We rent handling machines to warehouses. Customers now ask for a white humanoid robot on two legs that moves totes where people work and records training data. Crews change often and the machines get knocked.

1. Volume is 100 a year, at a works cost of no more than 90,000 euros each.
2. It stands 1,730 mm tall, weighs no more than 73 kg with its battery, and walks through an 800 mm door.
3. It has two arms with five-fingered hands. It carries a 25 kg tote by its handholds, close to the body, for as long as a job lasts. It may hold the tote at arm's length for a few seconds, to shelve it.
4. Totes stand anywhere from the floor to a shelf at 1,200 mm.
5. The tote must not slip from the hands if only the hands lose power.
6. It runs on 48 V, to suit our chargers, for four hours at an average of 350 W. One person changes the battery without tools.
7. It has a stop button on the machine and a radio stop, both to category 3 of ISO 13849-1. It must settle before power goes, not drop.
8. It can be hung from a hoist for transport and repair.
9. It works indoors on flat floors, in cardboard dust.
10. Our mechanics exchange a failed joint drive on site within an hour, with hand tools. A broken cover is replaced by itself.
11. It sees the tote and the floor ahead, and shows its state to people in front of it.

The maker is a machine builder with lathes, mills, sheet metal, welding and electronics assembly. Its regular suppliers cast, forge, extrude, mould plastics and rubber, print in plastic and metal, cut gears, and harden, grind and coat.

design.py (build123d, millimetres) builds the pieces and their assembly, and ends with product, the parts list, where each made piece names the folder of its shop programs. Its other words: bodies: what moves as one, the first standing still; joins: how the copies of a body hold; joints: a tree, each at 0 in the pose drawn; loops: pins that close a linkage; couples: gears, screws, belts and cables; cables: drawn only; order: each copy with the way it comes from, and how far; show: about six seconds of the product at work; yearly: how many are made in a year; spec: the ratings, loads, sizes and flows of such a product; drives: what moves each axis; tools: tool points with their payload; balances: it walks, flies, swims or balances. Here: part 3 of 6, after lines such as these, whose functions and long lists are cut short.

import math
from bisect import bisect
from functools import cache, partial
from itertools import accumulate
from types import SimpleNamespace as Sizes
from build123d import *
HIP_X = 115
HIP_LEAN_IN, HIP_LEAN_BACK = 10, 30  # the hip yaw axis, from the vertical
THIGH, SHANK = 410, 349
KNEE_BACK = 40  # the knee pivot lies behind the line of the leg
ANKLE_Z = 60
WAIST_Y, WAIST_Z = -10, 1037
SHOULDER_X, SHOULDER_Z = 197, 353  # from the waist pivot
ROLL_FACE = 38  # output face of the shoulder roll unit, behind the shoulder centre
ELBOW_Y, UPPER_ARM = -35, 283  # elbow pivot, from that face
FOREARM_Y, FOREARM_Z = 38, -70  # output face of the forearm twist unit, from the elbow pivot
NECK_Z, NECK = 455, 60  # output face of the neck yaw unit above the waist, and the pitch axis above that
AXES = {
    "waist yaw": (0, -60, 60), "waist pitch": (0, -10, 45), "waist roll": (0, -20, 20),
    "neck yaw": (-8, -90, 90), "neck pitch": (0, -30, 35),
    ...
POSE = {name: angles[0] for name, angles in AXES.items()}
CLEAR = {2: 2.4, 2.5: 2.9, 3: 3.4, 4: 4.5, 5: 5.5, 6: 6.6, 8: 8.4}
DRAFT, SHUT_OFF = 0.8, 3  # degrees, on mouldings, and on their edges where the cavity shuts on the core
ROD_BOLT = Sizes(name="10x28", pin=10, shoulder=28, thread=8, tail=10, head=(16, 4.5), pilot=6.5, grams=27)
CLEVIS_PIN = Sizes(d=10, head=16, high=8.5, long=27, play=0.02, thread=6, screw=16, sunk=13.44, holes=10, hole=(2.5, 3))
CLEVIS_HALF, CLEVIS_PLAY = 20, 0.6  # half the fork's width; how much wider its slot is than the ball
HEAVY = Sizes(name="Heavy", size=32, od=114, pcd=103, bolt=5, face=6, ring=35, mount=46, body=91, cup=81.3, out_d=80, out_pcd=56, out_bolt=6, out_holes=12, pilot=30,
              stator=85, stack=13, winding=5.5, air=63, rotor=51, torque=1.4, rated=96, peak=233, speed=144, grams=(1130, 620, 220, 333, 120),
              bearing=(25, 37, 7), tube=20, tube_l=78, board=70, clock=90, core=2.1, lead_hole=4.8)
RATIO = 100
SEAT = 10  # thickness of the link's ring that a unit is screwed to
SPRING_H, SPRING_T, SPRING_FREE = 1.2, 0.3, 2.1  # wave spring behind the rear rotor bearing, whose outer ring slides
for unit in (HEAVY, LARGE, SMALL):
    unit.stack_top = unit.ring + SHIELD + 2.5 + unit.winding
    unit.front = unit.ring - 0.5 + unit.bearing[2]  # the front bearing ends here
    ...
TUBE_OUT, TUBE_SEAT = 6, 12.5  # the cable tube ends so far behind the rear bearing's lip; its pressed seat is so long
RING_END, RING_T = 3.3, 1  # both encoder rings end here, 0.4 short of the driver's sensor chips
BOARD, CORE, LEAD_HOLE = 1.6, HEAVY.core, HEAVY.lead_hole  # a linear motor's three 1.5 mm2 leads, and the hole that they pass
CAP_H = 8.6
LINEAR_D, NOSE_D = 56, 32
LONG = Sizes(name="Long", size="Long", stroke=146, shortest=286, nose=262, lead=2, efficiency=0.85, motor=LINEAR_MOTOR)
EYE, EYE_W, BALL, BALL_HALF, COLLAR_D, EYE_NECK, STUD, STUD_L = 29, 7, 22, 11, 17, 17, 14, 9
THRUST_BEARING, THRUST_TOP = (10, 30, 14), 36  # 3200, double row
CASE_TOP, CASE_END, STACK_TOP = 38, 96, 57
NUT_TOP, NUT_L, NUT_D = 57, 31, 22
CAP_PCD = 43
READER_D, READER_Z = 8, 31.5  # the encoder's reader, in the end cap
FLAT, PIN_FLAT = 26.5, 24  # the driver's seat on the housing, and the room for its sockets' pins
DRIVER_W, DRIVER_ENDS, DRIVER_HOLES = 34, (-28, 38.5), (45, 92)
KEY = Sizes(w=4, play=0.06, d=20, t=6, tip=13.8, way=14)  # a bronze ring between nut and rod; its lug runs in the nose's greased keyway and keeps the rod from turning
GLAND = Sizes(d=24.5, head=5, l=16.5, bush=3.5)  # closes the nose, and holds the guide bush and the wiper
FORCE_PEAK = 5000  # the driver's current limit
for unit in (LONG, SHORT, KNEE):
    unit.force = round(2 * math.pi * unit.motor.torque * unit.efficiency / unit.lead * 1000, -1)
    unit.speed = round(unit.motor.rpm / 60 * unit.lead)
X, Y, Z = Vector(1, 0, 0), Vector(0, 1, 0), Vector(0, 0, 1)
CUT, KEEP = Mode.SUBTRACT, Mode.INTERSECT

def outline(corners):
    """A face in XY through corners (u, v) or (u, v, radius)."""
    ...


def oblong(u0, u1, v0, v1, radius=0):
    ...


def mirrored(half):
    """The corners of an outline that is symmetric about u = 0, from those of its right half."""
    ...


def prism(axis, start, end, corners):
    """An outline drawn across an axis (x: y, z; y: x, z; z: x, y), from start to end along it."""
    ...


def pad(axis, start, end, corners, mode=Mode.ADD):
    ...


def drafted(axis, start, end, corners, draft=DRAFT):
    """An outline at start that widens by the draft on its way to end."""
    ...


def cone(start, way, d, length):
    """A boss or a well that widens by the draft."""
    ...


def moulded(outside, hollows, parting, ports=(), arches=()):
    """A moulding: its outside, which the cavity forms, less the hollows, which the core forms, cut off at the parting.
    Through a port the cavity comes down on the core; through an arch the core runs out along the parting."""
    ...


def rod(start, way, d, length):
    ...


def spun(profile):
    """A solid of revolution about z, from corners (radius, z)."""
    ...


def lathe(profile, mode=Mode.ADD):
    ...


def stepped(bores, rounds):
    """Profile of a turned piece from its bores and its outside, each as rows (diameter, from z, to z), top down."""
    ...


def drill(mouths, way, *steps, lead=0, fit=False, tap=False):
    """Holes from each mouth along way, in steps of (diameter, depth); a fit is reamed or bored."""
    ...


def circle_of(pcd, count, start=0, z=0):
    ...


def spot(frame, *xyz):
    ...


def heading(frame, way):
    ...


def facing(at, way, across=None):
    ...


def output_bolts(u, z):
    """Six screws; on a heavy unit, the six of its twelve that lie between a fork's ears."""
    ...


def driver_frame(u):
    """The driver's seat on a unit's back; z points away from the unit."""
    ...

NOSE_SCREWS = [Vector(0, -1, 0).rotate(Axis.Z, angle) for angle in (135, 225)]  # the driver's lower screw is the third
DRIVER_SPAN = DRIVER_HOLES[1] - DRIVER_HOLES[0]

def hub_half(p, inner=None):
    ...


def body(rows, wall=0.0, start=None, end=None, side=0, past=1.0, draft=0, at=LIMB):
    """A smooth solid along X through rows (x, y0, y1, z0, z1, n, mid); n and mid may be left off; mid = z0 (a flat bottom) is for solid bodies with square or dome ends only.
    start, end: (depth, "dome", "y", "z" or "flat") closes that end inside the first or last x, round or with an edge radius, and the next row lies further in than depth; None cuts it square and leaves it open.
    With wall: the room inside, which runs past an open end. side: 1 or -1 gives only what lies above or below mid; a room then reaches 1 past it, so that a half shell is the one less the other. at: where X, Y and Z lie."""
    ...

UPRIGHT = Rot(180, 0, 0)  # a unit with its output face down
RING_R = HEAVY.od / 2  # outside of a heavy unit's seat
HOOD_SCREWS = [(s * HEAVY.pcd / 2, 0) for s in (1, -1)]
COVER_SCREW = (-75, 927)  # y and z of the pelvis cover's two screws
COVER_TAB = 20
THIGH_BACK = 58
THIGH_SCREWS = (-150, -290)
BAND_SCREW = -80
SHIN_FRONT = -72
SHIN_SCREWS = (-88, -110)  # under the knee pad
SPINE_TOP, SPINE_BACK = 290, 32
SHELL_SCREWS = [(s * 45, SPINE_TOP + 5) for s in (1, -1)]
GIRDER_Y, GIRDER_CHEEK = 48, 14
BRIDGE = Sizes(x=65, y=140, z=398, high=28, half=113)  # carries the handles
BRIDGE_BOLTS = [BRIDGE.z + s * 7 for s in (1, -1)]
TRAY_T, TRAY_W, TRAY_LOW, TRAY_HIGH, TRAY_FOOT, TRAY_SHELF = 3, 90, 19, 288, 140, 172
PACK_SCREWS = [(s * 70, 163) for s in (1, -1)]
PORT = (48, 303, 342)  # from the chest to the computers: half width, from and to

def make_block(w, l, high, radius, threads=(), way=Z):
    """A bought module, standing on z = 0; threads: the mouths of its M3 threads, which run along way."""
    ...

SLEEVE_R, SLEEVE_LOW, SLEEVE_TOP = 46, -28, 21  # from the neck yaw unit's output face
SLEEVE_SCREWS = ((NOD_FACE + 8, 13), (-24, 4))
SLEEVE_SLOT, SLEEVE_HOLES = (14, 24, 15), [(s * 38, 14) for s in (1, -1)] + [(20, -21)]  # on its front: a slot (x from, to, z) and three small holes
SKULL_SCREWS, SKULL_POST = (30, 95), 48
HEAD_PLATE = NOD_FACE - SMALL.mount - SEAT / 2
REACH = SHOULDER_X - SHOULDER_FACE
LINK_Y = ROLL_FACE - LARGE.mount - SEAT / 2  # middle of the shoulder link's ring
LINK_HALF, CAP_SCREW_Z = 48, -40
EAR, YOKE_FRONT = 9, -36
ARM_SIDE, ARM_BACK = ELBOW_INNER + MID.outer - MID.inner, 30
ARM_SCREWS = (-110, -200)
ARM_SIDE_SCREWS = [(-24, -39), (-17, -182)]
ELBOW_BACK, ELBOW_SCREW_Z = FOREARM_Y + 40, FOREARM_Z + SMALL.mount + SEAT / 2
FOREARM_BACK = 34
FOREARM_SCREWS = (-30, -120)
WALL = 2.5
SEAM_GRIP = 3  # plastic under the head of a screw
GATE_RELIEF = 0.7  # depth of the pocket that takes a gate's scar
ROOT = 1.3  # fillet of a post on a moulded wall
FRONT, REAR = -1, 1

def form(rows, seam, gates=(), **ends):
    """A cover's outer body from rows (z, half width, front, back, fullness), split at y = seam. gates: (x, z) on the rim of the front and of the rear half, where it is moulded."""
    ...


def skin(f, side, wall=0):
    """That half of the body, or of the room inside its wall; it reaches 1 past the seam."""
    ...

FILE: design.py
def shell(f, side, seam_screws, heads, posts=(), post_y=0, windows=(), notches=(), inside=(), slots=True, post_d=12.5, root=0, **openings):
    """One half of a cover. seam_screws (x, z) join the halves, with their heads on one side; posts (x, z) stand on the frame at post_y.
    windows open toward the outside, notches toward the seam; inside: what stands inside the wall besides; slots: the heads lie in slots, not in round wells;
    root: the fillet of tall posts; openings: a moulding's ports and arches."""
    out, y, crown = Y * side, f.seam, f.seam + 140 * side

    def outward(x, z, r):
        """From a screw out through the wall beside it, or through the dome above it."""
        in_dome = "end" in f.ends and z > f.rows[-1][0] - f.ends["end"][0]
        return oblong(x - r, x + r, z - r, z + 60, r - 0.1) if in_dome else oblong(x - math.copysign(r, x), x + math.copysign(60, x), z - r, z + r, r - 0.1)

    bosses = [*(drafted("y", y - 3 * side, crown, outward(x, z, 5.2 if side == heads else 2.4)) for x, z in seam_screws), *(cone((x, post_y, z), out, post_d, 140) for x, z in posts), *inside]
    wells = [cone((x, post_y + SEAM_GRIP * side, z), out, 8.2, 140) + rod((x, post_y - side, z), out, CLEAR[4], 6) for x, z in posts]
    if side == heads:
        seat = y + SEAM_GRIP * side
        wells += [(drafted("y", seat, crown, outward(x, z, 3.2)) if slots else rod((x, seat, z), out, 6.2, 140)) + rod((x, y - 2 * side, z), out, 3.2, 8) for x, z in seam_screws]
    else:
        notches = [*notches, *(rod((x, y - 2 * side, z), out, 2.3, 10.5) for x, z in seam_screws)]
    if f.gates.get(-side):  # a relief in the rim for the other half's gate scar
        x, z = f.gates[-side]
        notches = [*notches, *(prism("y", y - 2 * side, y + GATE_RELIEF * side, oblong(s * x - 5, s * x + 5, z - 3.5, z + 3.5)) for s in (1, -1))]
    lean = 140 * math.tan(math.radians(DRAFT))
    ends = [prism("x", -160, 160, [(y, z), (crown, z + way * lean), (crown, z - way * 9), (y, z - way * 9)])
            for z, way, closed in ((f.rows[0][0] + 0.05, 1, "start"), (f.rows[-1][0] - 0.05, -1, "end")) if closed not in f.ends]
    room = skin(f, side, WALL).cut(*bosses)
    if root:
        at_root = lambda p: abs(p.Y - post_y) > root and any(math.hypot(p.X - x, p.Z - z) < post_d for x, z in posts)
        room = room.fillet(root, [edge for edge in room.edges() if at_root(edge @ 0) and at_root(edge @ 1)])
    moulded(skin(f, side).cut(*ends, *windows, *wells), [room, *notches], Plane(Y * y, X, out), **openings)


def both(x, *heights):
    return [(s * x, z) for z in heights for s in (1, -1)]


def middle(heights):
    return [(0, z) for z in heights]


# ---------------------------------------------------------------- leg
BAND = form([(-102, 86, -79, 68, (2.4, 5.4)), (-70, 87, -80, 68, (2.4, 5.1)), (-36, 88, -81, 68, (2.4, 4.8))], 22)
BAND_SEAM = both(82, -76)
THIGH_FORM = form([(-408, 59, -57, 66, (2.8, 3.1)), (-375, 63, -59, 67, 3), (-310, 73, -63, 68, 3.3), (-245, 79, -69, 68, (3, 4.1)), (-170, 84, -75, 68, (2.5, 5)), (-102.3, 86, -79, 68, (2.4, 5.4))], 22,
                  [(84, -125), (84, -140)])
THIGH_SEAM = both(75.5, -246) + both(57.5, -382)
SHIN = form([(-284, 36, -76, 8, 2.6), (-262, 44, -82, 18, 2.6), (-220, 53, -87, 33, (3.6, 2.8)), (-175, 58, -90, 42, (4.5, 3)), (-130, 60, -92, 42, (4.5, 3.2)),
             (-70, 58, -93, 34, (4.5, 3.2)), (-20, 53, -92, 22, 3.2), (12, 50, -88, 14, 3.2)], -48, [(56, -56), (56, -68)])
SHIN_SEAM = both(50, -40) + both(54.5, -176)
BAND_HOLES, THIGH_HOLES, SHIN_HOLES = both(55, -72), both(50, -232), both(40, -232)


def small_holes(places, d=5):
    """The small round holes in the front of a cover."""
    return [cone((x, -10, z), -Y, d - 1.4, 100) for x, z in places]


def make_band(side):
    with BuildPart() as band:
        shell(BAND, side, BAND_SEAM, FRONT, middle([BAND_SCREW]) if side == REAR else (), THIGH_BACK, small_holes(BAND_HOLES) if side == FRONT else ())
    return band.part


def make_thigh_cover(side):
    windows = [drafted("y", 30, -90, [(s * 46, -259.5, 8), (s * 95, -259.5), (s * 95, -370.5), (s * 47.5, -370.5, 7), (s * 31.5, -344.5, 16)], SHUT_OFF) for s in (1, -1)]
    hollow = prism("x", -90, 90, [(10, -420), (KNEE_BACK + 2, -385, 20), (80, -318), (80, -420)])  # room for the calf
    relief = prism("x", -90, 90, [(20, -350), (24, -346), (24, -306), (20, -302)])  # for the hip units' drivers
    ramps = [drafted("y", 25, -60, [(s * (half - WALL + x), z + way * up) for x, up in ((-1.2, -4), (8, -4), (8, 28), (6.8, 28))], SHUT_OFF)  # they lean the inner edge of both ends
             for (z, _, half, *_), way in ((THIGH_FORM.rows[0], 1), (THIGH_FORM.rows[-1], -1)) for s in (1, -1)]
    with BuildPart() as cover:
        shell(THIGH_FORM, side, THIGH_SEAM, REAR, middle(THIGH_SCREWS) if side == REAR else (), THIGH_BACK, windows if side == FRONT else [hollow], [relief] * (side == REAR),
              inside=ramps * (side == FRONT), ports=small_holes(THIGH_HOLES, 4) * (side == FRONT))
    return cover.part


def make_shin_cover(side):
    hollow = prism("x", -90, 90, [(-50, 20), (-6, -26, 20), (40, -84), (40, 20)])  # room for the thigh
    slot = drafted("y", -50, -120, oblong(-39, 39, -2, 30, 6))
    windows = [drafted("y", -52, 50, oblong(s * 45.5, s * 80, -163.5, -76.5, 3), SHUT_OFF) for s in (1, -1)]
    rest = drafted("y", SHIN_FRONT, -100, oblong(-15, 15, -237.5, -236))  # bears on the frame
    heel = prism("x", -70, 70, [(-52, -300), (-52, -234), (-35, -231, 6), (-35, -200, 20), (60, -185), (60, -300)])
    with BuildPart() as cover:
        shell(SHIN, side, SHIN_SEAM, REAR, middle(SHIN_SCREWS) if side == FRONT else (), SHIN_FRONT, [hollow, *windows, heel] * (side == REAR), inside=[rest] * (side == FRONT),
              root=ROOT * (side == FRONT), ports=[slot, *small_holes(SHIN_HOLES, 4)] * (side == FRONT))
    return cover.part


KNEE_PAD = form([(z, half + 3, front - 4, back, n) for z, _, half, front, back, n, seam in SHIN.rows], SHIN.seam)


def make_knee_pad():
    with BuildPart() as guard:
        add(skin(KNEE_PAD, FRONT))
        pad("y", -120, -60, mirrored([(36, -118, 16), (40, -16, 14)]), KEEP)
        add(skin(SHIN, FRONT), mode=CUT)
    return guard.part


def make_pelvis_cover():
    (y, z), front, back = COVER_SCREW, -92, WAIST_Y - RING_R - 2
    with BuildPart() as cover:
        pad("y", front, back, mirrored([(40, 857, 12), (46, 890, 80), (45, 970, 16)]))
        fillet(cover.faces().sort_by(Axis.Y)[0].edges(), 6)
        pad("y", front + 3, back, mirrored([(37, 860, 9), (43, 890, 77), (42, 967, 13)]), CUT)
        add([rod((s * COVER_TAB, y, z), X * s, 11.5, 43.5 - COVER_TAB) for s in (1, -1)])
        for s in (1, -1):
            drill([(s * COVER_TAB, y, z)], X * s, (CLEAR[4], SEAM_GRIP), (8.2, 30))
    return cover.part


HOOD_H, HOOD_TAPER, HUB_Z = 58, 4, 48
HUB_BOARD, HUB_HOLES = (70, 54), [(s * 29, s * 21) for s in (1, -1)]
# The hub board's inlet and its fused outlets (x, y, amperes).
HUB_INLET = (0, -20)
HUB_OUTLETS = {"AUX1": (-27, 4, 10), "LEG1": (-9, 4, 15), "LEG2": (0, 4, 15), "LEG3": (9, 4, 15), "AUX2": (27, 4, 10)}

def make_hip_hood():
    """Stands on the hip collar; z runs up the yaw axis."""
    cowl = lambda wall: Solid.extrude_taper(outline(oblong(wall - 44, 44 - wall, wall - 36, 36 - wall, 14 - wall)), Z * (HOOD_H - wall), HOOD_TAPER)
    rib = lambda foot: [(foot - 8, 0), (foot + 3, 0), (foot - 0.5, 42, 3), (foot - 8, 46)]
    with BuildPart() as hood:
        add(cowl(0))
        chamfer(hood.edges().group_by(Axis.Z)[-1], 3)
        add(rod((0, 0, 0), Z, 2 * RING_R, 4))
        add([prism("y", y - 1.5, y + 1.5, [(s * x, *rest) for x, *rest in rib(44)]) for s in (1, -1) for y in (16, -16)])
        add([prism("x", x - 1.5, x + 1.5, [(-y, *rest) for y, *rest in rib(36)]) for x in (-22, 0, 22)])
        add(cowl(WALL), mode=CUT)
        add([rod((x, -y, HUB_Z), Z, 8, HOOD_H - HUB_Z - 1) for x, y in HUB_HOLES])  # the board hangs face down
        drill([(x, -y, HUB_Z) for x, y in HUB_HOLES], Z, (2.3, 8.2))
        drill([(x, y, 0) for x, y in HOOD_SCREWS], Z, (CLEAR[4], 4))
        pad("y", 20, 40, oblong(-25, 25, 4, 30, 8), CUT)  # cables, toward the pelvis
    return hood.part


def make_hub_board():
    with BuildPart() as board:
        pad("z", 0, BOARD, oblong(-HUB_BOARD[0] / 2, HUB_BOARD[0] / 2, -HUB_BOARD[1] / 2, HUB_BOARD[1] / 2))
        drill([(x, y, 0) for x, y in HUB_HOLES], Z, (3.2, BOARD))
    return board.part


# ---------------------------------------------------------------- arm
SHOULDER_CAP = form([(-56, 58, -53, 66, 2.6), (-35, 60, -55, 62, 2.6), (-10, 62, -56, 55, 2.6), (10, 62, -56, 52, 2.6), (62, 61, -54, 51, 2.6)], 0, end=(50, "dome"))
SHROUD = form([(-76, 57, -57, 58, 2.2), (-56, 55, -62, 62, 2.3), (-36, 50, -70, 65, 2.9), (20, 46, -68, 61, 3.6)], 0, end=(44, "z"))
SHROUD_SEAM, SHROUD_POSTS = [(-46, -70), (-44, -60)], both(15, 22 - REACH)
ARM = form([(-309, 55, -60, 22, (4.5, 3.6)), (-283, 55, -62, 30, (4.5, 3.6)), (-235, 53, -84, 38, (4.5, 3)), (-170, 53, -93, 41, (4, 2.6)), (-100, 55, -88, 44, (3.6, 2.7)),
            (-40, 57, -79, 49, (3.4, 2.7)), (3, 57, -67, 51, 2.6)], -8, [None, (56, -28)])
ARM_SEAM = both(51, -60) + both(48, -205)
ELBOW = form([(FOREARM_Z + 2, 56, -17, 89, 2.5), (-50, 55, -14, 88, 2.5), (-28, 48, -4, 86, 2.5), (25, 43, 0, 80, 2.5)], FOREARM_Y, end=(26, "dome"))
ELBOW_SEAM = both(50, -58)
FOREARM_FORM = form([(-184, 39, -44, 39, 2.4), (-150, 46, -51, 42, 2.4), (-100, 53, -55, 46, (2.4, 2.6)), (-45, 56, -55, 50, 2.5), (1, 56, -55, 51, 2.5)], 12,
                    [None, (55, -52)])
FOREARM_SEAM = both(51, -14) + both(46.5, -112)
FOREARM_SIDE_HOLES, FOREARM_FRONT_HOLES = [(y, z) for y in (-14, 6) for z in (-55, -100)], [(-22, -112), (-12, -112)]
# Where a window runs out in a flank, its edge is cut back to a land (x from, to, corners y, z)
ARM_LANDS = [(34, 60, [(-68, -13), (-56, -17.5, 8), (-61.5, -55, 200), (-63, -117, 12), (-78, -125.5)]),
             (32, 60, [(-81, -207), (-74.5, -212, 12), (-64.5, -241, 200), (-47, -274, 60), (-46.5, -310), (-82, -310)]),
             (-32, -60, [(-84, -203), (-77.5, -207, 8), (-67, -232, 200), (-51.5, -255, 10), (-47, -282, 100), (-46.5, -310), (-84, -310)])]
FOREARM_LANDS = [(-40, -60, [(-44, -21.5), (-31.5, -29.5, 14), (-24, -68, 120), (-10, -93, 4), (-24, -96.5), (-44, -94)]),
                 (34, 60, [(-44, -126.5), (-33, -133.5, 10), (-26.5, -152, 80), (-19, -166), (-44, -166)])]


def make_shoulder_cap():
    bosses = [rod((s * LINK_HALF, LINK_Y, CAP_SCREW_Z), X * s, 12, 30) for s in (1, -1)]
    rows = [(*row[:6], (row[3] + row[4]) / 2) for row in SHOULDER_CAP.rows]
    with BuildPart() as cap:
        add(body(rows, **SHOULDER_CAP.ends))
        add(body(rows, WALL, **SHOULDER_CAP.ends).cut(*bosses), mode=CUT)
        pad("y", ROLL_FACE - 4, 90, mirrored([(70, -43), (70, 70)]), CUT)  # the yoke's ear sweeps here
        drill([(0, -30, 0)], -Y, (40, 30))  # cable, under the shroud
        for s in (1, -1):
            drill([(s * LINK_HALF, LINK_Y, CAP_SCREW_Z)], X * s, (CLEAR[4], SEAM_GRIP), (8.2, 30))
    return cap.part


def make_shroud(side):
    """Covers the shoulder yoke; z points outward from the shoulder centre."""
    sweep = Rot(90, 0, 0) * spun([(0, 58), (66, 58, 30), (66, -ROLL_FACE - EAR, 20), (0, -ROLL_FACE - EAR)])
    lowest = Rot(0, -90 - AXES["shoulder roll"][1], 0)
    armpit = [lowest * prism("z", -90, top, [(65, -58.5, 34), (65, back), (-65, back), (-65, -58.5, 34)]) for top, back in ((-4, 40), (-40, 90))]
    with BuildPart() as shroud:
        add(body(SHROUD.rows, side=side, **SHROUD.ends))
        add([sweep, *armpit], mode=CUT)
        pad("x", -27, 27, oblong(YOKE_FRONT - 1, ROLL_FACE + EAR, -90, -30), CUT)
        pad("z", -90, -60, oblong(45, 70, -70, 70), CUT)  # a blunt edge under the arm
        if side == FRONT:  # the arm's cable goes round to the roll axis
            pad("x", -7, 7, [(-20, -73), (-46, -73, 10), (-65, -44, 24), (-65, -10), (-20, -10)], CUT)
            drill([(0, 0, -8)], -Y, (26, 63))
            pad("x", -60, -36, [(-54.5, -28), (-47.5, -45.5, 16), (-25, -42), (-25, -28)], CUT)  # a blunt edge over the arm
        if side == REAR:
            pad("y", -1, 90, [(70, -34), (36, -34), (36, 19, 18), (-36, 19, 18), (-36, -34), (-70, -34), (-70, 40), (70, 40)], CUT)
            drill([(0, 0, 0)], Y, (50, ROLL_FACE + EAR + 4))  # the yoke's screws
            drill([(x, ROLL_FACE + EAR, z) for x, z in SHROUD_POSTS], Y, (CLEAR[4], SEAM_GRIP), (8.2, 40))
        drill([(x, 0, z) for x, z in SHROUD_SEAM], Y * side, *([(3.2, SEAM_GRIP), (6.2, 80)] if side == REAR else [(2.3, 8.5)]))
    return shroud.part


def make_arm_cover(side):
    elbow = -UPPER_ARM
    ahead = prism("x", -70, 70, [(-70, elbow - 40), (-70, elbow + 6), (ELBOW_Y - 22, elbow - 21, 20), (0, elbow - 23), (0, elbow - 40)])
    behind = prism("x", -70, 70, [(-70, elbow - 40), (-70, elbow - 24), (ELBOW_Y + 22, elbow - 22, 20), (ELBOW_Y + 26, elbow + 22, 14), (60, elbow + 34), (60, elbow - 40)])
    upper = drafted("y", -30, -100, [(-25, -8, 10), (44, -14, 14), (44, -122, 18), (6, -138, 30), (-28, -130, 14)])
    lower = drafted("y", -20, -100, [(-30, -196, 12), (34, -204, 16), (47, -270), (47, -330), (-47, -330), (-47, -255)])
    bosses = [rod((ARM_SIDE, y, z), X, 10, 30) for y, z in ARM_SIDE_SCREWS]
    with BuildPart() as cover:
        if side == FRONT:
            shell(ARM, side, ARM_SEAM, REAR, windows=[ahead, upper, lower], notches=[behind], inside=bosses)
            add([prism("x", *land) for land in ARM_LANDS], mode=CUT)
            drill([(ARM_SIDE, y, z) for y, z in ARM_SIDE_SCREWS], X, (CLEAR[3], SEAM_GRIP), (6.2, 30))
        else:
            shell(ARM, side, ARM_SEAM, REAR, middle(ARM_SCREWS), ARM_BACK, [behind])
    return cover.part


def make_elbow_cover(side):
    fork = prism("x", -70, 70, [(-40, -63), (0, -58, 10), (18, -34, 20), (42, -10), (42, 30), (-40, 30)])
    with BuildPart() as cover:
        shell(ELBOW, side, ELBOW_SEAM, REAR, both(14, ELBOW_SCREW_Z) if side == REAR else (), ELBOW_BACK, [fork] if side == FRONT else ())
    return cover.part


def make_forearm_cover(side):
    upper = drafted("y", -14, -80, [(-44, -18, 16), (24, -28, 18), (24, -92, 18), (-52, -98, 6)])
    lower = drafted("y", 20, -80, [(-60, -200), (-60, -150), (-36, -128, 20), (36, -124, 11), (37, -164), (48, -180), (48, -200)])
    with BuildPart() as cover:
        shell(FOREARM_FORM, side, FOREARM_SEAM, REAR, middle(FOREARM_SCREWS) if side == REAR else (), FOREARM_BACK, [upper, lower] if side == FRONT else (), root=ROOT * (side == REAR))
        if side == FRONT:
            add([prism("x", *land) for land in FOREARM_LANDS], mode=CUT)
            drill([(70, y, z) for y, z in FOREARM_SIDE_HOLES], -X, (3, 30))
            drill([(x, -70, z) for x, z in FOREARM_FRONT_HOLES], Y, (3, 40))
    return cover.part


# ---------------------------------------------------------------- torso
CHEST_SEAM_Y = -18
TORSO = form([(35, 70, -84, 56, 3), (42, 86, -98, 57, 3.1), (56, 99, -106, 58, 3.2), (80, 107, -111, 58, 3.3), (134, 113, -116, 58, 3.4), (250, 122, -123, 58, 3.4), (320, 128, -120, 62, 3.4), (360, 135, -112, 66, 3.2),
              (443, 143, -96, 66, 2.9)], CHEST_SEAM_Y, [(53, 438), (121, 252)], end=(48, "dome"))
WAIST_OPENING = form([(z, 68.5, -85, 52, (3.6, 3)) for z in (30, 42)], CHEST_SEAM_Y)  # leaves a land on the lower edge of both shells
ARMHOLE_BACK = [(80.5, 375, 2), (99, 386.5, 10), (106, 387, 2), (106, 311, 2), (97, 313.5, 10), (80.5, 323, 2)]  # x and z: a shoulder's opening ends square in the back wall
TORSO_SEAM = both(107.5, 130) + both(118, 270) + both(66, 432)
PANEL = mirrored([(50, 288, 90), (95, 312, 40), (95, 397, 30)])
LENS_Z, LENS_D, BAR_Z, BAR, SLOT_Z, SLOT = 321, 48, 257, (113, 23), 50, (110, 10)
DISPLAY, DISPLAY_AT = (124, 40, 5), (0, -88, 368)
DISPLAY_EAR = DISPLAY[0] / 2 + 5  # the display's two screws, from its middle
LENS_THREAD = (LENS_D / 2 - 3, 0, -9)  # in the side of the chest camera
BAR_SCREWS = (40, -40)  # they go through a sensor's socket into its upper side
PANE, PANE_LOW, PANE_GAP, TRIM = 1.5, LENS_Z + 2, 0.4, 6  # the pane ends at a seam beside the lens; a thick, opaque trim lies below it
STRIP, STRIP_T = [(-48, 174, 3.9), (-40, 174, 3.9), (-42, 256, 3.9), (-50, 256, 3.9)], 1.6  # y and z of the raised strip above the vents
VENT_X, VENT_D = 120, 3
VENT = [(-36 - 5 * column - (z - 60) * 0.02, z + 3 * (column % 2)) for column in range(3) for z in range(70, 166, 6)]


def slot_outline(size, z, grow=0):
    w, high = size[0] / 2 + grow, size[1] / 2 + grow
    return oblong(-w, w, z - high, z + high, high)


def torso_openings(side):
    """For the shoulders and the neck; in the back shell they run out straight toward the seam."""
    arms, neck = 63, SLEEVE_R + 5
    start, lean = CHEST_SEAM_Y - 3, math.tan(math.radians(SHUT_OFF))
    mouth = lambda r: [(y, s * (r - y * lean), radius) for y, s, radius in ((start, -1, 0), (r, -1, r - 1), (r, 1, r - 1), (start, 1, 0))]
    if side == FRONT:
        return [rod((s * 80, 0, SHOULDER_Z), X * s, 2 * arms, 80) for s in (1, -1)] + [rod((0, 0, 405), Z, 2 * neck, 60)]
    between = prism("z", 0, 465, mirrored([(83 + (y - arms) * lean, y) for y in (-arms, 2 * arms)]))
    return [prism("x", s * 70, s * 160, [(y, SHOULDER_Z + z, *r) for y, z, *r in mouth(arms)]).cut(between) for s in (1, -1)] + [prism("z", 405, 465, [(x, y, *r) for y, x, *r in mouth(neck)])]


def waist_opening(side):
    return body([(*row[:6], CHEST_SEAM_Y - 3 * side) for row in WAIST_OPENING.rows], side=side, draft=SHUT_OFF)


def make_chest():
    seats = ((BAR, BAR_Z, -102), (SLOT, SLOT_Z, -86))
    sockets = [drafted("y", y, -130, slot_outline(size, z, 2)) for size, z, y in seats]
    openings = [drafted("y", y + 2, -140, slot_outline(size, z, 0.02)) for size, z, y in seats]
    with BuildPart() as chest:
        shell(TORSO, FRONT, TORSO_SEAM, REAR, notches=[waist_opening(FRONT)], inside=sockets, ports=[drafted("y", -70, -140, PANEL), *openings], arches=torso_openings(FRONT))
        for s in (1, -1):
            drill([(s * VENT_X, y, z) for y, z in VENT], X * -s, (VENT_D, 30))
        for size, z, y in seats:
            drill([(x, y - 4, z + size[1] / 2 + 6) for x in BAR_SCREWS], -Z, (6.2, 4.1), (CLEAR[3], 7))
    return chest.part


def make_back_shell():
    cut_outs = [drafted("y", y, 90, oblong(-140, 140, 0, z)) for y, z in ((SPINE_BACK - 1, TRAY_HIGH + 0.5), (SPINE_BACK - 8, 66))]  # the tray stands here, and its board comes in
    ports = [drafted("y", 40, 90, oblong(-PORT[0], PORT[0], *PORT[1:], 8))]  # plugs, cables and air
    ports += [drafted("y", 30, 90, oblong(s * BRIDGE.x - 8, s * BRIDGE.x + 8, 366, BRIDGE.z + BRIDGE.high / 2 + 1, 1)) for s in (1, -1)]
    ports += [drafted("y", 30, 90, [(s * x, *rest) for x, *rest in ARMHOLE_BACK]) for s in (1, -1)]
    with BuildPart() as back:
        shell(TORSO, REAR, TORSO_SEAM, REAR, SHELL_SCREWS, GIRDER_Y, notches=[waist_opening(REAR)], post_d=11.4, ports=[*cut_outs, *ports], arches=torso_openings(REAR))
    return back.part


def panel(thickness, low, high):
    """A part of the chest's skin that lies in its opening, round the lens."""
    with BuildPart() as part:
        add(skin(TORSO, FRONT))
        add(skin(TORSO, FRONT, thickness), mode=CUT)
        add(drafted("y", -70, -140, PANEL), mode=KEEP)
        drill([(0, -140, LENS_Z)], Y, (LENS_D + 0.2, 60))
        pad("z", low, high, oblong(-140, 140, -140, 0), KEEP)
    return part.part


def make_window():
    """The smoked pane, through which the display is read."""
    return panel(PANE, PANE_LOW, SHOULDER_Z + 60)


def make_chest_trim():
    return panel(TRIM, BAR_Z, PANE_LOW - PANE_GAP)


def make_bezel():
    """Lies behind the pane; it frames the display and carries the camera."""
    (x, y, z), w, high = DISPLAY_AT, DISPLAY[0] / 2, DISPLAY[1] / 2
    room = skin(TORSO, FRONT, PANE + 2).cut(rod((0, -104, LENS_Z), -Y, LENS_D + 4, 40), prism("y", y, -140, mirrored([(w, z - high), (w, z - 5), (DISPLAY_EAR + 4, z - 5), (DISPLAY_EAR + 4, z + 5), (w, z + 5), (w, z + high)])))
    with BuildPart() as bezel:
        add(skin(TORSO, FRONT, PANE))
        add(room, mode=CUT)
        add(drafted("y", -70, -140, PANEL), mode=KEEP)
        add(prism("z", 0, PANE_LOW, oblong(-140, 140, -140, 0)).cut(rod((0, -112, LENS_Z), Y, LENS_D + 5, 20)), mode=CUT)  # only the camera's ring goes on behind the trim
        pad("y", y + 1, -140, oblong(2 - w, w - 2, z + 2 - high, z + high - 2, 1), CUT)
        drill([(0, -140, LENS_Z)], Y, (LENS_D + 0.2, 23), (LENS_D - 5.9, 60))
        drill([(s * DISPLAY_EAR, y, z) for s in (1, -1)], -Y, (2.3, 7.5))
        drill([(LENS_D / 2 + 6, -108, LENS_Z)], -X, (6.2, 6), (CLEAR[3], 10))  # the camera's screw
    return bezel.part


def make_left_side_strip():
    proud = form([(z, half + 0.3 + STRIP_T, front, back, n) for z, _, half, front, back, n, seam in TORSO.rows], TORSO.seam, **TORSO.ends)
    with BuildPart() as strip:
        add(skin(proud, FRONT))
        pad("x", 100, 140, STRIP, KEEP)
        add(skin(TORSO, FRONT), mode=CUT)
    return strip.part


def make_chest_camera():
    with BuildPart() as camera:
        lathe([(0, 11), (4, 11), (15, 9, 12), (18, 5), (19, 7), (LENS_D / 2, 6, 2), (LENS_D / 2, 0), (LENS_D / 2 - 3, 0), (LENS_D / 2 - 3, -20), (0, -20)])
        drill([LENS_THREAD], -X, (3, 6))
    return camera.part


def make_display():
    with BuildPart() as display:
        add(make_block(*DISPLAY, 1))
        pad("z", 0, 3, oblong(-DISPLAY_EAR - 4, DISPLAY_EAR + 4, -5, 5))
        drill([(s * DISPLAY_EAR, 0, 0) for s in (1, -1)], Z, (3.2, 3))
    return display.part


def bar_threads(size, deep, screws=BAR_SCREWS):
    """The mouths of a sensor bar's M3 threads."""
    return [(x, size[1] / 2, 5 - deep) for x in screws]


def make_sensor_bar(size, deep, eyes, screws=BAR_SCREWS):
    with BuildPart() as bar:
        pad("z", -deep, 0, slot_outline(size, 0))
        drill(bar_threads(size, deep, screws), -Y, (3, 5))
        pad("z", -1, 0, slot_outline(size, 0, -2), CUT)
        if eyes:
            drill([(x, 0, 0) for x in eyes], -Z, (9, 2))
    return bar.part


PACK = Sizes(w=116, front=67, back=178, top=416)
STOP_AT, RADIO_AT, RADIO_LEAD = (88, 160), (-92, 130), (-92, 114)
BUTTONS = {"Power button": 372, "Reset button": 345}  # heights on the cover's back
BUTTON_GUARD = (19, 24, 7)  # a collar round the power button, so that nothing brushes it: bore, diameter, height
SERVICE_AT, SERVICE = (-40, 401), Sizes(d=12, flange=(16, 2), out=12, deep=12)  # x and z of the Ethernet socket on the cover's back
AERIAL = Sizes(half=61, front=132, top=460, window=(102, 20), z=435)  # the housing of the wireless module, which looks out through its window
WIRELESS = (108, 26, 22)
WIRELESS_THREADS, RADIO_THREADS = [(s * 25, -WIRELESS[1] / 2, WIRELESS[2] / 2) for s in (1, -1)], [(14, -22, 0), (-14, 24, 0)]  # each in the module's own frame
HANDLE_GRIP = 19  # metal under the heads of a handle's screws


def make_computer_cover():
    a, b, half = AERIAL, PACK, BRIDGE.high / 2
    with BuildPart() as cover:
        pad("z", TRAY_HIGH, b.top, oblong(-b.w, b.w, b.front, b.back, 14))
        fillet(cover.edges().group_by(Axis.Z)[-1], 4)
        pad("z", b.top - 5, a.top, oblong(-a.half, a.half, a.front, b.back - 6, 5))
        pad("z", TRAY_HIGH, b.top - WALL, oblong(WALL - b.w, b.w - WALL, b.front + WALL, b.back - WALL, 12), CUT)
        pad("z", TRAY_HIGH, b.top - WALL, oblong(16 - b.w, b.w - 16, b.front, b.front + 5), CUT)  # open toward the back shell, so that it comes down over the plugs
        pad("z", b.top - 6, a.top - WALL, oblong(WALL - a.half, a.half - WALL, a.front + WALL, b.back - 6 - WALL, 3), CUT)
        pad("y", a.front, a.front + WALL, oblong(-a.window[0] / 2, a.window[0] / 2, a.z - a.window[1] / 2, a.z + a.window[1] / 2, 3), CUT)
        add(facing((0, b.back, BUTTONS["Power button"]), Y) * spun(oblong(BUTTON_GUARD[0] / 2, BUTTON_GUARD[1] / 2, 0, BUTTON_GUARD[2])))
        add([prism("z", TRAY_HIGH, TRAY_HIGH + 14, oblong(x - 5, x + 5, y - 5, b.back - 1)) for x, y in PACK_SCREWS])
        drill([(x, y, TRAY_HIGH) for x, y in PACK_SCREWS], Z, (2.3, 10))
        pad("x", -b.w, b.w, oblong(BRIDGE.y - 9.5, BRIDGE.y + 9.5, BRIDGE.z - half - 0.5, BRIDGE.z + half + 0.5), CUT)  # the handles' feet
        add([prism("y", b.back - 5, b.back + 1, oblong(s * 45 - 32, s * 45 + 32, z, z + 4, 2)) for s in (1, -1) for z in range(316, 390, 9)], mode=CUT)
        drill([(x, b.back, z) for x, z in (*middle(BUTTONS.values()), SERVICE_AT)], -Y, (12.2, WALL))
        drill([(*STOP_AT, b.top)], -Z, (16.2, WALL))
        drill([(*RADIO_LEAD, b.top)], -Z, (8, WALL))
        drill([(RADIO_AT[0] + x, RADIO_AT[1] + y, b.top) for x, y, _ in RADIO_THREADS], -Z, (CLEAR[3], WALL))
        wells, deep = [Vector(x, a.front + WALL + y, a.top) for x, _, y in WIRELESS_THREADS], a.top - a.z - WIRELESS[1] / 2
        add([rod(p - Z, -Z, 10, deep - 1) for p in wells])  # the wireless module hangs on these
        drill(wells, -Z, (6.2, deep - SEAM_GRIP), (CLEAR[3], deep))
    return cover.part


def make_service_socket():
    s = SERVICE
    with BuildPart() as socket:
        lathe(stepped([(s.d - 3, s.out, 4), (0, 4, -s.deep)], [(s.d + 2, s.out, s.flange[1]), (s.flange[0], s.flange[1], 0), (s.d, 0, -s.deep)]))
    return socket.part


def make_guard():
    """The handle and hoisting eye behind a shoulder; z points outward from the bridge's end."""
    foot, half = PACK.w + 0.5 - BRIDGE.half, BRIDGE.high / 2
    with BuildPart() as guard:
        pad("x", -18, 18, mirrored([(19, foot), (19, 53, 20), (10, 81, 9)]))
        pad("y", -30, 30, mirrored([(18, 0), (18, 81, 14)]), KEEP)
        pad("z", 0, foot, oblong(-half, half, -9, 9))
        pad("x", -30, 30, mirrored([(9, HANDLE_GRIP, 3.2), (9, 67, 8)]), CUT)
        drill([(z - BRIDGE.z, 0, 0) for z in BRIDGE_BOLTS], Z, (CLEAR[6], 81))  # the key reaches the screws through the far end
    return guard.part


# ---------------------------------------------------------------- neck and head, the head in the frame of its pitch axis
HEAD = form([(-42, 32, -86, -20, 2.5), (-32, 48, -95, 0, 2.7), (-12, 63, -101, 36, (2.4, 3)), (25, 74, -104, 66, (2.4, 3)), (60, 79, -105, 82, (2.4, 3)), (95, 80, -105, 84, (2.4, 2.9)),
             (176, 79, -104, 82, 2.4)], -52, end=(66, "dome"))
HEAD_SEAM = both(60, 6) + both(48, 148)
WELL_LIPS = [(-6, 120), (-6, -120), (14, 35), (14, -35)]  # where each screw's well leaves the skull, its lip is cut back to a land: y, and the way out from upright
FACE_Y, EYE_X, EYE_Z, EYE_D, MOUTH = -91, 30, 61, 24, (32, 7)
USB_HUB, USB_HUB_Z = (36, 18, 8), 28  # behind the face
USB_EAR, USB_POST = 24, 6.5  # the hub's two screws, from its middle, and the height of the posts under its ears
EYE_THREAD, MOUTH_DEEP = (0, EYE_D / 2, -8.5), 13
EAR_OUTLINE = [(-42, 22, 6), (-45, 136, 18), (30, 126, 34), (34, 62, 40)]


def face_scoop(deeper=0):
    return prism("x", -90, 90, [(-130, 168 + deeper), (FACE_Y + deeper, 84 + deeper, 30), (FACE_Y + deeper, -8, 60), (-85 + deeper, -50), (-130, -50)])


def neck_room():
    """What the neck sleeve sweeps as the head nods."""
    low, high = AXES["neck pitch"][1:]
    sleeve = rod((0, 0, -110), Z, 2 * SLEEVE_R + 5, 110 - NECK + SLEEVE_TOP + 3)
    return [Rot(-(low + (high - low) * k / 4), 0, 0) * sleeve for k in range(5)] + [prism("x", -52, 52, [(-40, -70), (-40, -20), (38, 8, 10), (75, -10), (75, -70)])]


def make_mask():
    sockets = [rod((s * EYE_X, FACE_Y + 14, EYE_Z), -Y, EYE_D + 5, 30) for s in (1, -1)] + [prism("y", FACE_Y + MOUTH_DEEP, -110, slot_outline(MOUTH, 0, WALL))]
    with BuildPart() as face:
        shell(HEAD, FRONT, HEAD_SEAM, REAR, windows=[face_scoop(), *neck_room()], inside=[face_scoop(WALL), *sockets])
        drill([(s * EYE_X, -110, EYE_Z) for s in (1, -1)], Y, (EYE_D + 0.1, 40))
        pad("y", -110, FACE_Y + MOUTH_DEEP + 1, slot_outline(MOUTH, 0, 0.1), CUT)
        drill([(s * EYE_X, FACE_Y - EYE_THREAD[2], EYE_Z + 20) for s in (1, -1)], -Z, (6.2, 6), (CLEAR[3], 9))
        drill([(0, FACE_Y + MOUTH_DEEP - 5, -MOUTH[1] / 2 - WALL)], Z, (CLEAR[3], 3))
        add([rod((s * USB_EAR, FACE_Y + 1, USB_HUB_Z), Y, 8, WALL - 1 + USB_POST) for s in (1, -1)])
        drill([(s * USB_EAR, FACE_Y + WALL + USB_POST, USB_HUB_Z) for s in (1, -1)], -Y, (2.3, 7))
    return face.part


def make_skull():
    ears = [prism("x", s * 55, s * 100, EAR_OUTLINE) for s in (1, -1)]
    with BuildPart() as skull:
        shell(HEAD, REAR, HEAD_SEAM, REAR, [(HEAD_PLATE, z) for z in SKULL_SCREWS], SKULL_POST, [*ears, *neck_room()], slots=False)
        add([facing((x, y, z), Z.rotate(Axis.Y, turn), Y) * prism("z", 0, 8, oblong(0, 14, -2.9, 2.9, 2.8)) for (x, z), (y, turn) in zip(HEAD_SEAM, WELL_LIPS)], mode=CUT)
    return skull.part


def make_ear():
    """It lies flush in the skull's side."""
    with BuildPart() as ear:
        add(skin(HEAD, REAR))
        pad("x", 0, 100, EAR_OUTLINE, KEEP)
        add(skin(HEAD, REAR, WALL), mode=CUT)
    return ear.part


def make_eye():
    with BuildPart() as eye:
        lathe([(0, 0.5), (2, 0.5), (6, -1.5), (8, -1.5), (10, 0.5), (EYE_D / 2, 0.5), (EYE_D / 2, -22), (0, -22)])
        drill([EYE_THREAD], -Y, (3, 5))
    return eye.part


def make_usb_hub():
    with BuildPart() as module:
        add(make_block(*USB_HUB, 2))
        add([prism("z", USB_POST, USB_POST + 3, oblong(s * 17, s * (USB_EAR + 5), -4, 4)) for s in (1, -1)])
        drill([(s * USB_EAR, 0, USB_POST) for s in (1, -1)], Z, (3.2, 3))
    return module.part


def make_neck_sleeve():
    (right, high), (left, low), (x0, x1, z) = *SLEEVE_SCREWS, SLEEVE_SLOT
    with BuildPart() as sleeve:
        lathe([(SLEEVE_R - WALL, SLEEVE_LOW), (SLEEVE_R, SLEEVE_LOW), (SLEEVE_R, SLEEVE_TOP, 2), (SLEEVE_R - WALL, SLEEVE_TOP)])
        add([rod((right, 0, high), X, 10, 5.5), *(prism("x", left, -42, oblong(s * 12 - 4.5, s * 12 + 4.5, 0, 9)) for s in (1, -1))])
        drill([(right, 0, high)], X, (CLEAR[3], SEAM_GRIP), (6.4, 20))
        drill([(left, s * 12, low) for s in (1, -1)], -X, (CLEAR[3], SEAM_GRIP), (6.4, 30))
        pad("y", -SLEEVE_R, -30, oblong(x0, x1, z - 1.5, z + 1.5, 1.4), CUT)
        for x, z in SLEEVE_HOLES:
            drill([(0, 0, z)], Vector(x, -math.sqrt(SLEEVE_R**2 - x**2), 0), (3, SLEEVE_R + 1))
    return sleeve.part


# ================================================================ how it goes together
PLACES, BODIES = {}, {"pelvis": []}
JOINS, JOINTS, LOOPS, COUPLES, DRIVES, ORDER, CABLES, TOOLS = ([] for _ in range(8))
FRAMES, UNITS = {"pelvis": Pos()}, {}  # each link's frame as the robot stands; the rotary units, by axis


def triple(v):
    return [round(c, 10) + 0.0 for c in Vector(v)]


def sided(frame, side):
    """The frame as it is on the left (1), or its counterpart on the right (-1)."""
    o, x, z = frame.position, heading(frame, X), heading(frame, Z)
    return frame if side > 0 else facing((-o.X, o.Y, o.Z), (-z.X, z.Y, z.Z), (x.X, -x.Y, -x.Z))


def put(piece, place, body):
    PLACES.setdefault(piece, []).append(place)
    BODIES.setdefault(body, []).append(copy := f"{piece}-{len(PLACES[piece])}")
    return copy


def step(copies, way=None, travel=60, steps=ORDER):
    """One step of the assembly; way is where the copies come from, or a list of moves from their place outward."""
    entry = {"put": [copies] if isinstance(copies, str) else list(copies)}
    if isinstance(way, list):
        entry["path"] = [triple(move) for move in way]
    elif way is not None:
        entry |= {"from": triple(way.normalized()), "travel": travel}
    steps.append(entry)


def fit(piece, place, body, way=None, travel=60, steps=ORDER, join=None):
    """Places a copy and puts it on; way is given in the copy's own frame. join: (another copy, how)."""
    copy = put(piece, place, body)
    step(copy, [heading(place, move) for move in way] if isinstance(way, list) else way and heading(place, way), travel, steps)
    if join:
        JOINS.append([copy, *join])
    return copy


def screw_in(screw, frame, heads, way, body, steps=ORDER, path=()):
    """Screws with their heads at these points of frame; way points out of the holes; path, if they come from further off."""
    copies = [put(screw, frame * facing(head, way), body) for head in heads]
    step(copies, [heading(frame, move) for move in path] or heading(frame, way), float(screw.rpartition("x")[2]) + 1, steps)
    return copies


def via(body, *points, frame=None):
    """Points of a cable's way, in the frame of the link that carries them."""
    return [(body, spot(frame or FRAMES[body], point)) for point in points]


def cable(d, *stretches, pair=False):
    """pair: it is given for the left side, and the right has its mirror image."""
    bodies, points = zip(*(place for stretch in stretches for place in stretch))
    legs = [(b - a) / (b - a).length**2 for a, b in zip(points, points[1:])]
    ways = [(a + b).normalized() for a, b in zip([legs[0], *legs], [*legs, legs[-1]])]
    for side, s in (("left", 1), ("right", -1))[:1 + pair]:
        CABLES.append({"d": d, "finish": "black rubber", "through": [
            [body.replace("left", side), triple((s * p.X, p.Y, p.Z)), triple((s * w.X, w.Y, w.Z))] for body, p, w in zip(bodies, points, ways)]})


def twin(d, across, *stretches, pair=False):
    """Two single leads side by side."""
    for s in (1, -1):
        cable(d, *([(body, point + across * s * d / 2) for body, point in stretch] for stretch in stretches), pair=pair)


def bus_leads(d, across, *stretches, pair=True):
    """Two supply leads, and between them a data pair."""
    for size, off in ((d, -1), (0.9, 0), (d, 1)):
        cable(size, *([(body, point + across * off * (d + 0.9) / 2) for body, point in stretch] for stretch in stretches), pair=pair)


def hinge(name, on, moves, frame, way, span=None):
    JOINTS.append({"name": name, "type": "hinge", "on": on, "moves": moves, "at": triple(frame.position), "axis": triple(heading(frame, way)), **({"range": span} if span else {})})


def axis(name, on, moves, frame, way, side=1):
    """One of the robot's axes, its range counted from the pose; a rotary unit's rotor follows it."""
    kind, way = name.removeprefix("left ").removeprefix("right "), way if way.X else way * side
    hinge(name, on, moves, frame, way, [round(end - POSE[kind], 2) for end in AXES[kind][1:]])
    if unit := UNITS.get(name):
        hinge(f"{name} rotor", unit.fixed, f"{name} rotor", frame, way)
        COUPLES.append({"follows": f"{name} rotor", "drive": name, "ratio": -RATIO if unit.fixed == on else RATIO, "between": unit.gear, "unit": True})


def named(u, piece):
    """The large and the small unit share these pieces; the heavy one has its own."""
    return f"{u.name} {piece}" if u is HEAVY else piece.capitalize()


def phase_leads(d):
    """Where a motor's three leads lie in their hole."""
    return circle_of(d / math.cos(math.radians(30)) + 0.02, 3, 90)


def rotary_unit(name, u, at, fixed, turning, out=None):
    """Builds a rotary unit aside, as a group. fixed: the link that holds its housing; turning: the link on its output, whose frame is out."""
    steps, rotor, n = [], f"{name} rotor", u.name
    housing = fit(f"{n} housing", at, fixed, steps=steps)
    stator = fit(f"{n} stator", at * Pos(0, 0, -u.stack_top), fixed, Z, 30, steps, (housing, "glue"))

    def bearing(depth):
        rings = [put(named(u, f"rotor bearing {ring} ring"), at * Pos(0, 0, -depth), body) for ring, body in (("outer", fixed), ("inner", rotor))]
        step(rings, heading(at, Z), 40, steps)
        return rings

    fit(named(u, "wave spring"), at * Pos(0, 0, -u.lip), fixed, Z, 45, steps)
    rear = bearing(u.lip - SPRING_H)
    shaft = fit(f"{n} rotor shaft", at, rotor, Z, 50, steps, (rear[1], "press"))
    magnets = fit(f"{n} rotor", at * Pos(0, 0, -u.stack_top), rotor, Z, 40, steps, (shaft, "glue"))
    front = bearing(u.front)
    shield = fit(f"{n} shield", at, fixed, Z, 20, steps, (front[0], "press"))
    ring, output, wave = put(f"{n} reducer ring", at, fixed), put(f"{n} reducer output", out or at, turning), put(f"{n} wave generator", at, rotor)
    reducer = []  # the tube is pressed in aside, on an anvil inside the empty flexspline
    step([ring, output], steps=reducer)
    tube = fit(named(u, "cable tube"), at * Pos(0, 0, -u.lip - TUBE_OUT), turning, Z, u.tube_l + 10, reducer, (output, "press"))
    ORDER.append({"group": f"{name} reducer", "steps": reducer})
    step(wave, heading(at, Z), 15, steps)
    step(f"@{name} reducer", heading(at, Z), u.tube_l, steps)
    JOINS.extend([[front[1], shaft, "press"], [wave, shaft, "press"]])
    screw_in(f"Cap screw M{u.bolt}x{u.mount - u.face}", at, circle_of(u.pcd, 3, 0, -u.face), Z, fixed, steps)
    fit(named(u, "rotor encoder ring"), at * Pos(0, 0, -u.lip - 2), rotor, -Z, 10, steps, (shaft, "glue"))
    fit(named(u, "output encoder ring"), at * Pos(0, 0, -u.lip - 2 - RING_END), turning, -Z, 10, steps, (tube, "glue"))
    back = at * driver_frame(u)
    fit(named(u, "round driver"), back, fixed, Z, 10, steps)
    fit(named(u, "rotary cap"), back, fixed, Z, 14, steps)
    screw_in("Cap screw M2.5x12", back, circle_of(u.board_pcd, 3, 90, CAP_H - 3), Z, fixed, steps)
    ORDER.append({"group": name, "steps": steps})
    UNITS[name] = Sizes(at=at, back=back, size=u, fixed=fixed, turning=turning, gear=[wave, output])
    for core in phase_leads(u.core):
        cable(u.core, via(fixed, *(core + (0, -u.board_pcd / 2, z) for z in (u.floor - u.back - 1, 0, BOARD + 1)), frame=back))
    DRIVES.append({"joint": name, "by": [stator, magnets], "rated": u.rated, "peak": u.peak, "speed": u.speed, "brake": False})


def mount_unit(name, u, at, body, steps=ORDER):
    """Lowers a unit into its seat and screws it down."""
    step(f"@{name}", heading(at, Z), 48, steps)
    screw_in(f"Cap screw M{u.bolt}x{u.mount - u.face + SEAT}", at, circle_of(u.pcd, 6, 30, -u.face), Z, body, steps)


def output_screws(u, at, grip, body, steps=ORDER, path=()):
    screw_in(f"Cap screw M{u.out_bolt}x16", at, output_bolts(u, grip), Z, body, steps, path)


def bushes(p, frame, way, fork, body, steps=ORDER, inner=None):
    for s in (1, -1):
        fit(f"Bush {p.name}", frame * facing(way * s * (inner or p.inner), way * -s), body, Z, p.bush[1], steps, (fork, "press"))


def pivot_screws(p, frame, way, body, inner=None):
    for s in (1, -1):
        fit(f"Pivot screw {p.screw}", frame * facing(way * s * (hub_half(p, inner) - p.pilot), way * s), body, Z, p.shoulder + p.tail + 1)


def strut(name, anchor, tip, box):
    """The frame of a linear unit between two ball frames (z along their bolts), the length between them, and its case's and rod's bodies."""
    line = anchor.position - tip.position
    up, bolt = line.normalized(), heading(anchor, Z)
    across = (bolt - up * bolt.dot(up)).normalized()
    return facing(anchor.position, up, across if up.cross(across).dot(box) < 0 else -across), line.length, f"{name} case", f"{name} rod"


def strut_joints(name, u, at, length, on, to, tip):
    case, ram = f"{name} case", f"{name} rod"
    FRAMES[case] = at
    JOINTS.append({"name": f"{name} anchor", "type": "ball", "on": on, "moves": case, "at": triple(at.position), "axis": triple(heading(at, Z)), "range": [-20, 20]})
    JOINTS.append({"name": f"{name} stroke", "type": "slide", "on": case, "moves": ram, "at": triple(at.position), "axis": triple(heading(at, -Z)),
                   "range": [round(u.shortest - length, 2), round(u.shortest + u.stroke - length, 2)]})
    LOOPS.append({"between": [ram, to], "type": "ball", "at": triple(tip.position), "axis": triple(heading(tip, Z))})


def linear_unit(name, u, anchor, on, tip, to, box):
    """Builds a linear unit aside, between the link on and the link to; box is the side that its driver faces. Returns its motor."""
    at, length, case, ram = strut(name, anchor, tip, box)
    steps, rotor, n, out = [], f"{name} rotor", u.name, at * Pos(0, 0, u.shortest - length)
    housing = fit("Linear housing", at, case, steps=steps)
    rings = [put(f"Thrust bearing {ring} ring", at * Pos(0, 0, -THRUST_TOP - THRUST_BEARING[2]), body) for ring, body in (("outer", case), ("inner", rotor))]
    step(rings, heading(at, Z), 20, steps)
    stator = fit(f"{u.motor.name} stator", at * Pos(0, 0, -STACK_TOP), case, -Z, 50, steps, (housing, "glue"))
    bell = fit("Rotor bell", at, rotor, -Z, 50, steps)
    magnets = fit(f"{u.motor.name} rotor", at * Pos(0, 0, -STACK_TOP), rotor, -Z, 50, steps, (bell, "glue"))
    spindle, nut = put(f"{n} roller screw", at, rotor), put(f"{n} roller nut", out * Pos(0, 0, -NUT_TOP), ram)
    step([spindle, nut], heading(at, -Z), 75, steps)
    JOINS.extend([[bell, spindle, "press"], [rings[1], spindle, "press"]])
    fit("Encoder nut", at, rotor, Z, 12, steps)
    cap = fit("End cap", at, case, Z, 14, steps)
    screw_in("Cap screw M4x20", at, circle_of(CAP_PCD, 4, 45, -26), Z, case, steps)
    fit("Encoder head", at * facing((0, -12, -READER_Z), -Y), case, Z, 18, steps, (cap, "glue"))
    rod_top, end = out * Pos(0, 0, -NUT_TOP - NUT_L - KEY.t), at * Pos(0, 0, -u.nose)
    fit("Key", rod_top, ram, -Z, u.stroke + 15, steps, (nut, "glue"))
    fit(f"{u.size} push rod", rod_top, ram, -Z, u.stroke + 15, steps, (nut, "glue"))
    nose = fit(f"{u.size} nose", at, case, -Z, length - 100, steps)
    for way in NOSE_SCREWS:
        screw_in("Button screw M3x8", at, [way * (LINEAR_D / 2) - Z * DRIVER_HOLES[1]], way, case, steps)
    gland = fit("Gland", end, case, -Z, length - u.nose, steps, (nose, "glue"))
    fit("Guide bush", end * Pos(0, 0, GLAND.bush), case, -Z, length - u.nose, steps, (gland, "press"))
    fit("Wiper", end, case, -Z, length - u.nose, steps, (gland, "press"))
    seat = at * facing((0, -FLAT, -sum(DRIVER_HOLES) / 2), -Y, X)
    fit("Flat driver", seat, case, Z, 10, steps)
    fit("Driver box", seat, case, Z, 20, steps)
    screw_in("Cap screw M3x12", seat, [(0, s * DRIVER_SPAN / 2, 6.8) for s in (1, -1)], Z, case, steps)
    for eye, body, ball, link in ((at, case, anchor, on), (at * Pos(0, 0, -length) * UPRIGHT, ram, tip, to)):
        end = []
        step([put("Rod end", eye, body), put("Rod end ball", ball, link)], steps=end)
        fit("Lock nut", eye, body, -Z, 12, end)
        ORDER.append({"group": f"{body} end", "steps": end})
        step(f"@{body} end", heading(eye, Z), 12, steps)
    ORDER.append({"group": name, "steps": steps})
    strut_joints(name, u, at, length, on, to, tip)
    FRAMES[f"{name} driver"] = driver = at * Pos(0, -FLAT, 0)
    for x, z, _ in phase_leads(CORE):
        cable(CORE, via(case, *((x, y, z + 2.5 - STACK_TOP) for y in (FLAT + 2 - u.motor.stator / 2, 0, -BOARD - 1)), frame=driver))
    cable(1.2, via(case, (0, -PIN_FLAT, 2.3 - READER_Z)), via(case, (0, -1.5, -29.3), (0, -4.5, -33), (0, -5, -38), (7, -5, -41), (8, -4.5, -49), (12, -3.5, -52), frame=driver))
    hinge(rotor, case, rotor, at, Z)
    COUPLES.append({"follows": rotor, "drive": f"{name} stroke", "ratio": 360 / u.lead, "between": [spindle, nut], "unit": True})
    return [stator, magnets]


def ball_at(frame, centre, side=1, way=X):
    """The frame of a rod end's ball, z toward its bolt's head."""
    x, y, z = centre
    return frame * facing((side * x, y, z), way * side if way.X else way)

def ball_bolt(ball, body, b=ROD_BOLT, head=BALL_HALF):
    """The fitted bolt of a rod end, with its head so far from the ball's centre."""
    return fit(f"Fitted bolt {b.name}", ball * Pos(0, 0, head - b.shoulder), body, Z, b.shoulder + b.tail + 1)


def clevis_pin(ball, body, steps=ORDER, away=None):
    """away: where the pin comes from, if not straight from the side."""
    c, aside = CLEVIS_PIN, [heading(ball.inverse(), away)] if away else []
    fit("Clevis pin", ball * Pos(0, 0, BALL_HALF), body, [Z * (c.long + CLEVIS_HALF - BALL_HALF + 0.5), *aside], steps=steps)
    screw_in(f"Countersunk screw M{c.thread}x{c.screw}", ball, [Z * -CLEVIS_HALF], -Z, body, steps)


def levers(kind, fixed, moving, way):
    """Least and greatest lever arm of a rod between a point on each link, as the one turns about way; both points from the pivot, in the straight posture."""
    low, high = AXES[kind][1:]
    tips = [Vector(moving).rotate(Axis((0, 0, 0), way), angle) for angle in range(low, high + 1)]
    arms = [abs(way.dot(tip.cross((Vector(fixed) - tip).normalized()))) for tip in tips]
    return min(arms), max(arms)


def lever_drive(name, motor, arms, count=1, force=(LONG.force, FORCE_PEAK), speed=LONG.speed, partner=None):
    """A hinge that linear units work: its torque on the least lever arm, its speed on the greatest."""
    least, most = arms
    DRIVES.append({"joint": name, "by": motor, "rated": round(count * force[0] * least / 1000, 1), "peak": round(count * force[1] * least / 1000, 1),
                   "speed": round(math.degrees(speed / most)), "brake": False, **({"with": partner} if partner else {})})


def gimbal_drives(side, kinds, motors, fixed, moving, ways, **more):
    """The two axes of a cross, which a pair of units works together."""
    names = [f"{side} {kind}".strip() for kind in kinds]
    for name, partner, kind, motor, way in zip(names, names[::-1], kinds, motors, ways):
        pair = [levers(kind, (s * fixed[0], *fixed[1:]), (s * moving[0], *moving[1:]), way) for s in (1, -1)]
        lever_drive(name, motor, [sum(arms) / 2 for arms in zip(*pair)], 2, partner=partner, **more)


def leg_frames(hip_z):
    yoke_frame = Pos(HIP_X, 0, hip_z) * Rot(0, -HIP_LEAN_IN, 0) * Rot(-HIP_LEAN_BACK, 0, 0)
    cross = yoke_frame * Rot(HIP_LEAN_BACK - POSE["hip pitch"], 0, 0)
    thigh = cross * Rot(0, HIP_LEAN_IN - POSE["hip roll"], 0)
    shank = thigh * Pos(0, KNEE_BACK, -THIGH) * Rot(POSE["knee"], 0, 0)
    ankle = shank * Pos(0, -KNEE_BACK, -SHANK)
    up = heading(ankle.inverse(), Z)
    POSE["ankle pitch"], POSE["ankle roll"] = math.degrees(math.atan2(-up.Y, up.Z)), math.degrees(math.asin(up.X))
    ankle_cross = ankle * Rot(POSE["ankle pitch"], 0, 0)
    return yoke_frame, cross, thigh, shank, ankle, ankle_cross, ankle_cross * Rot(0, POSE["ankle roll"], 0)


HIP_Z = ANKLE_Z - leg_frames(0)[-1].position.Z
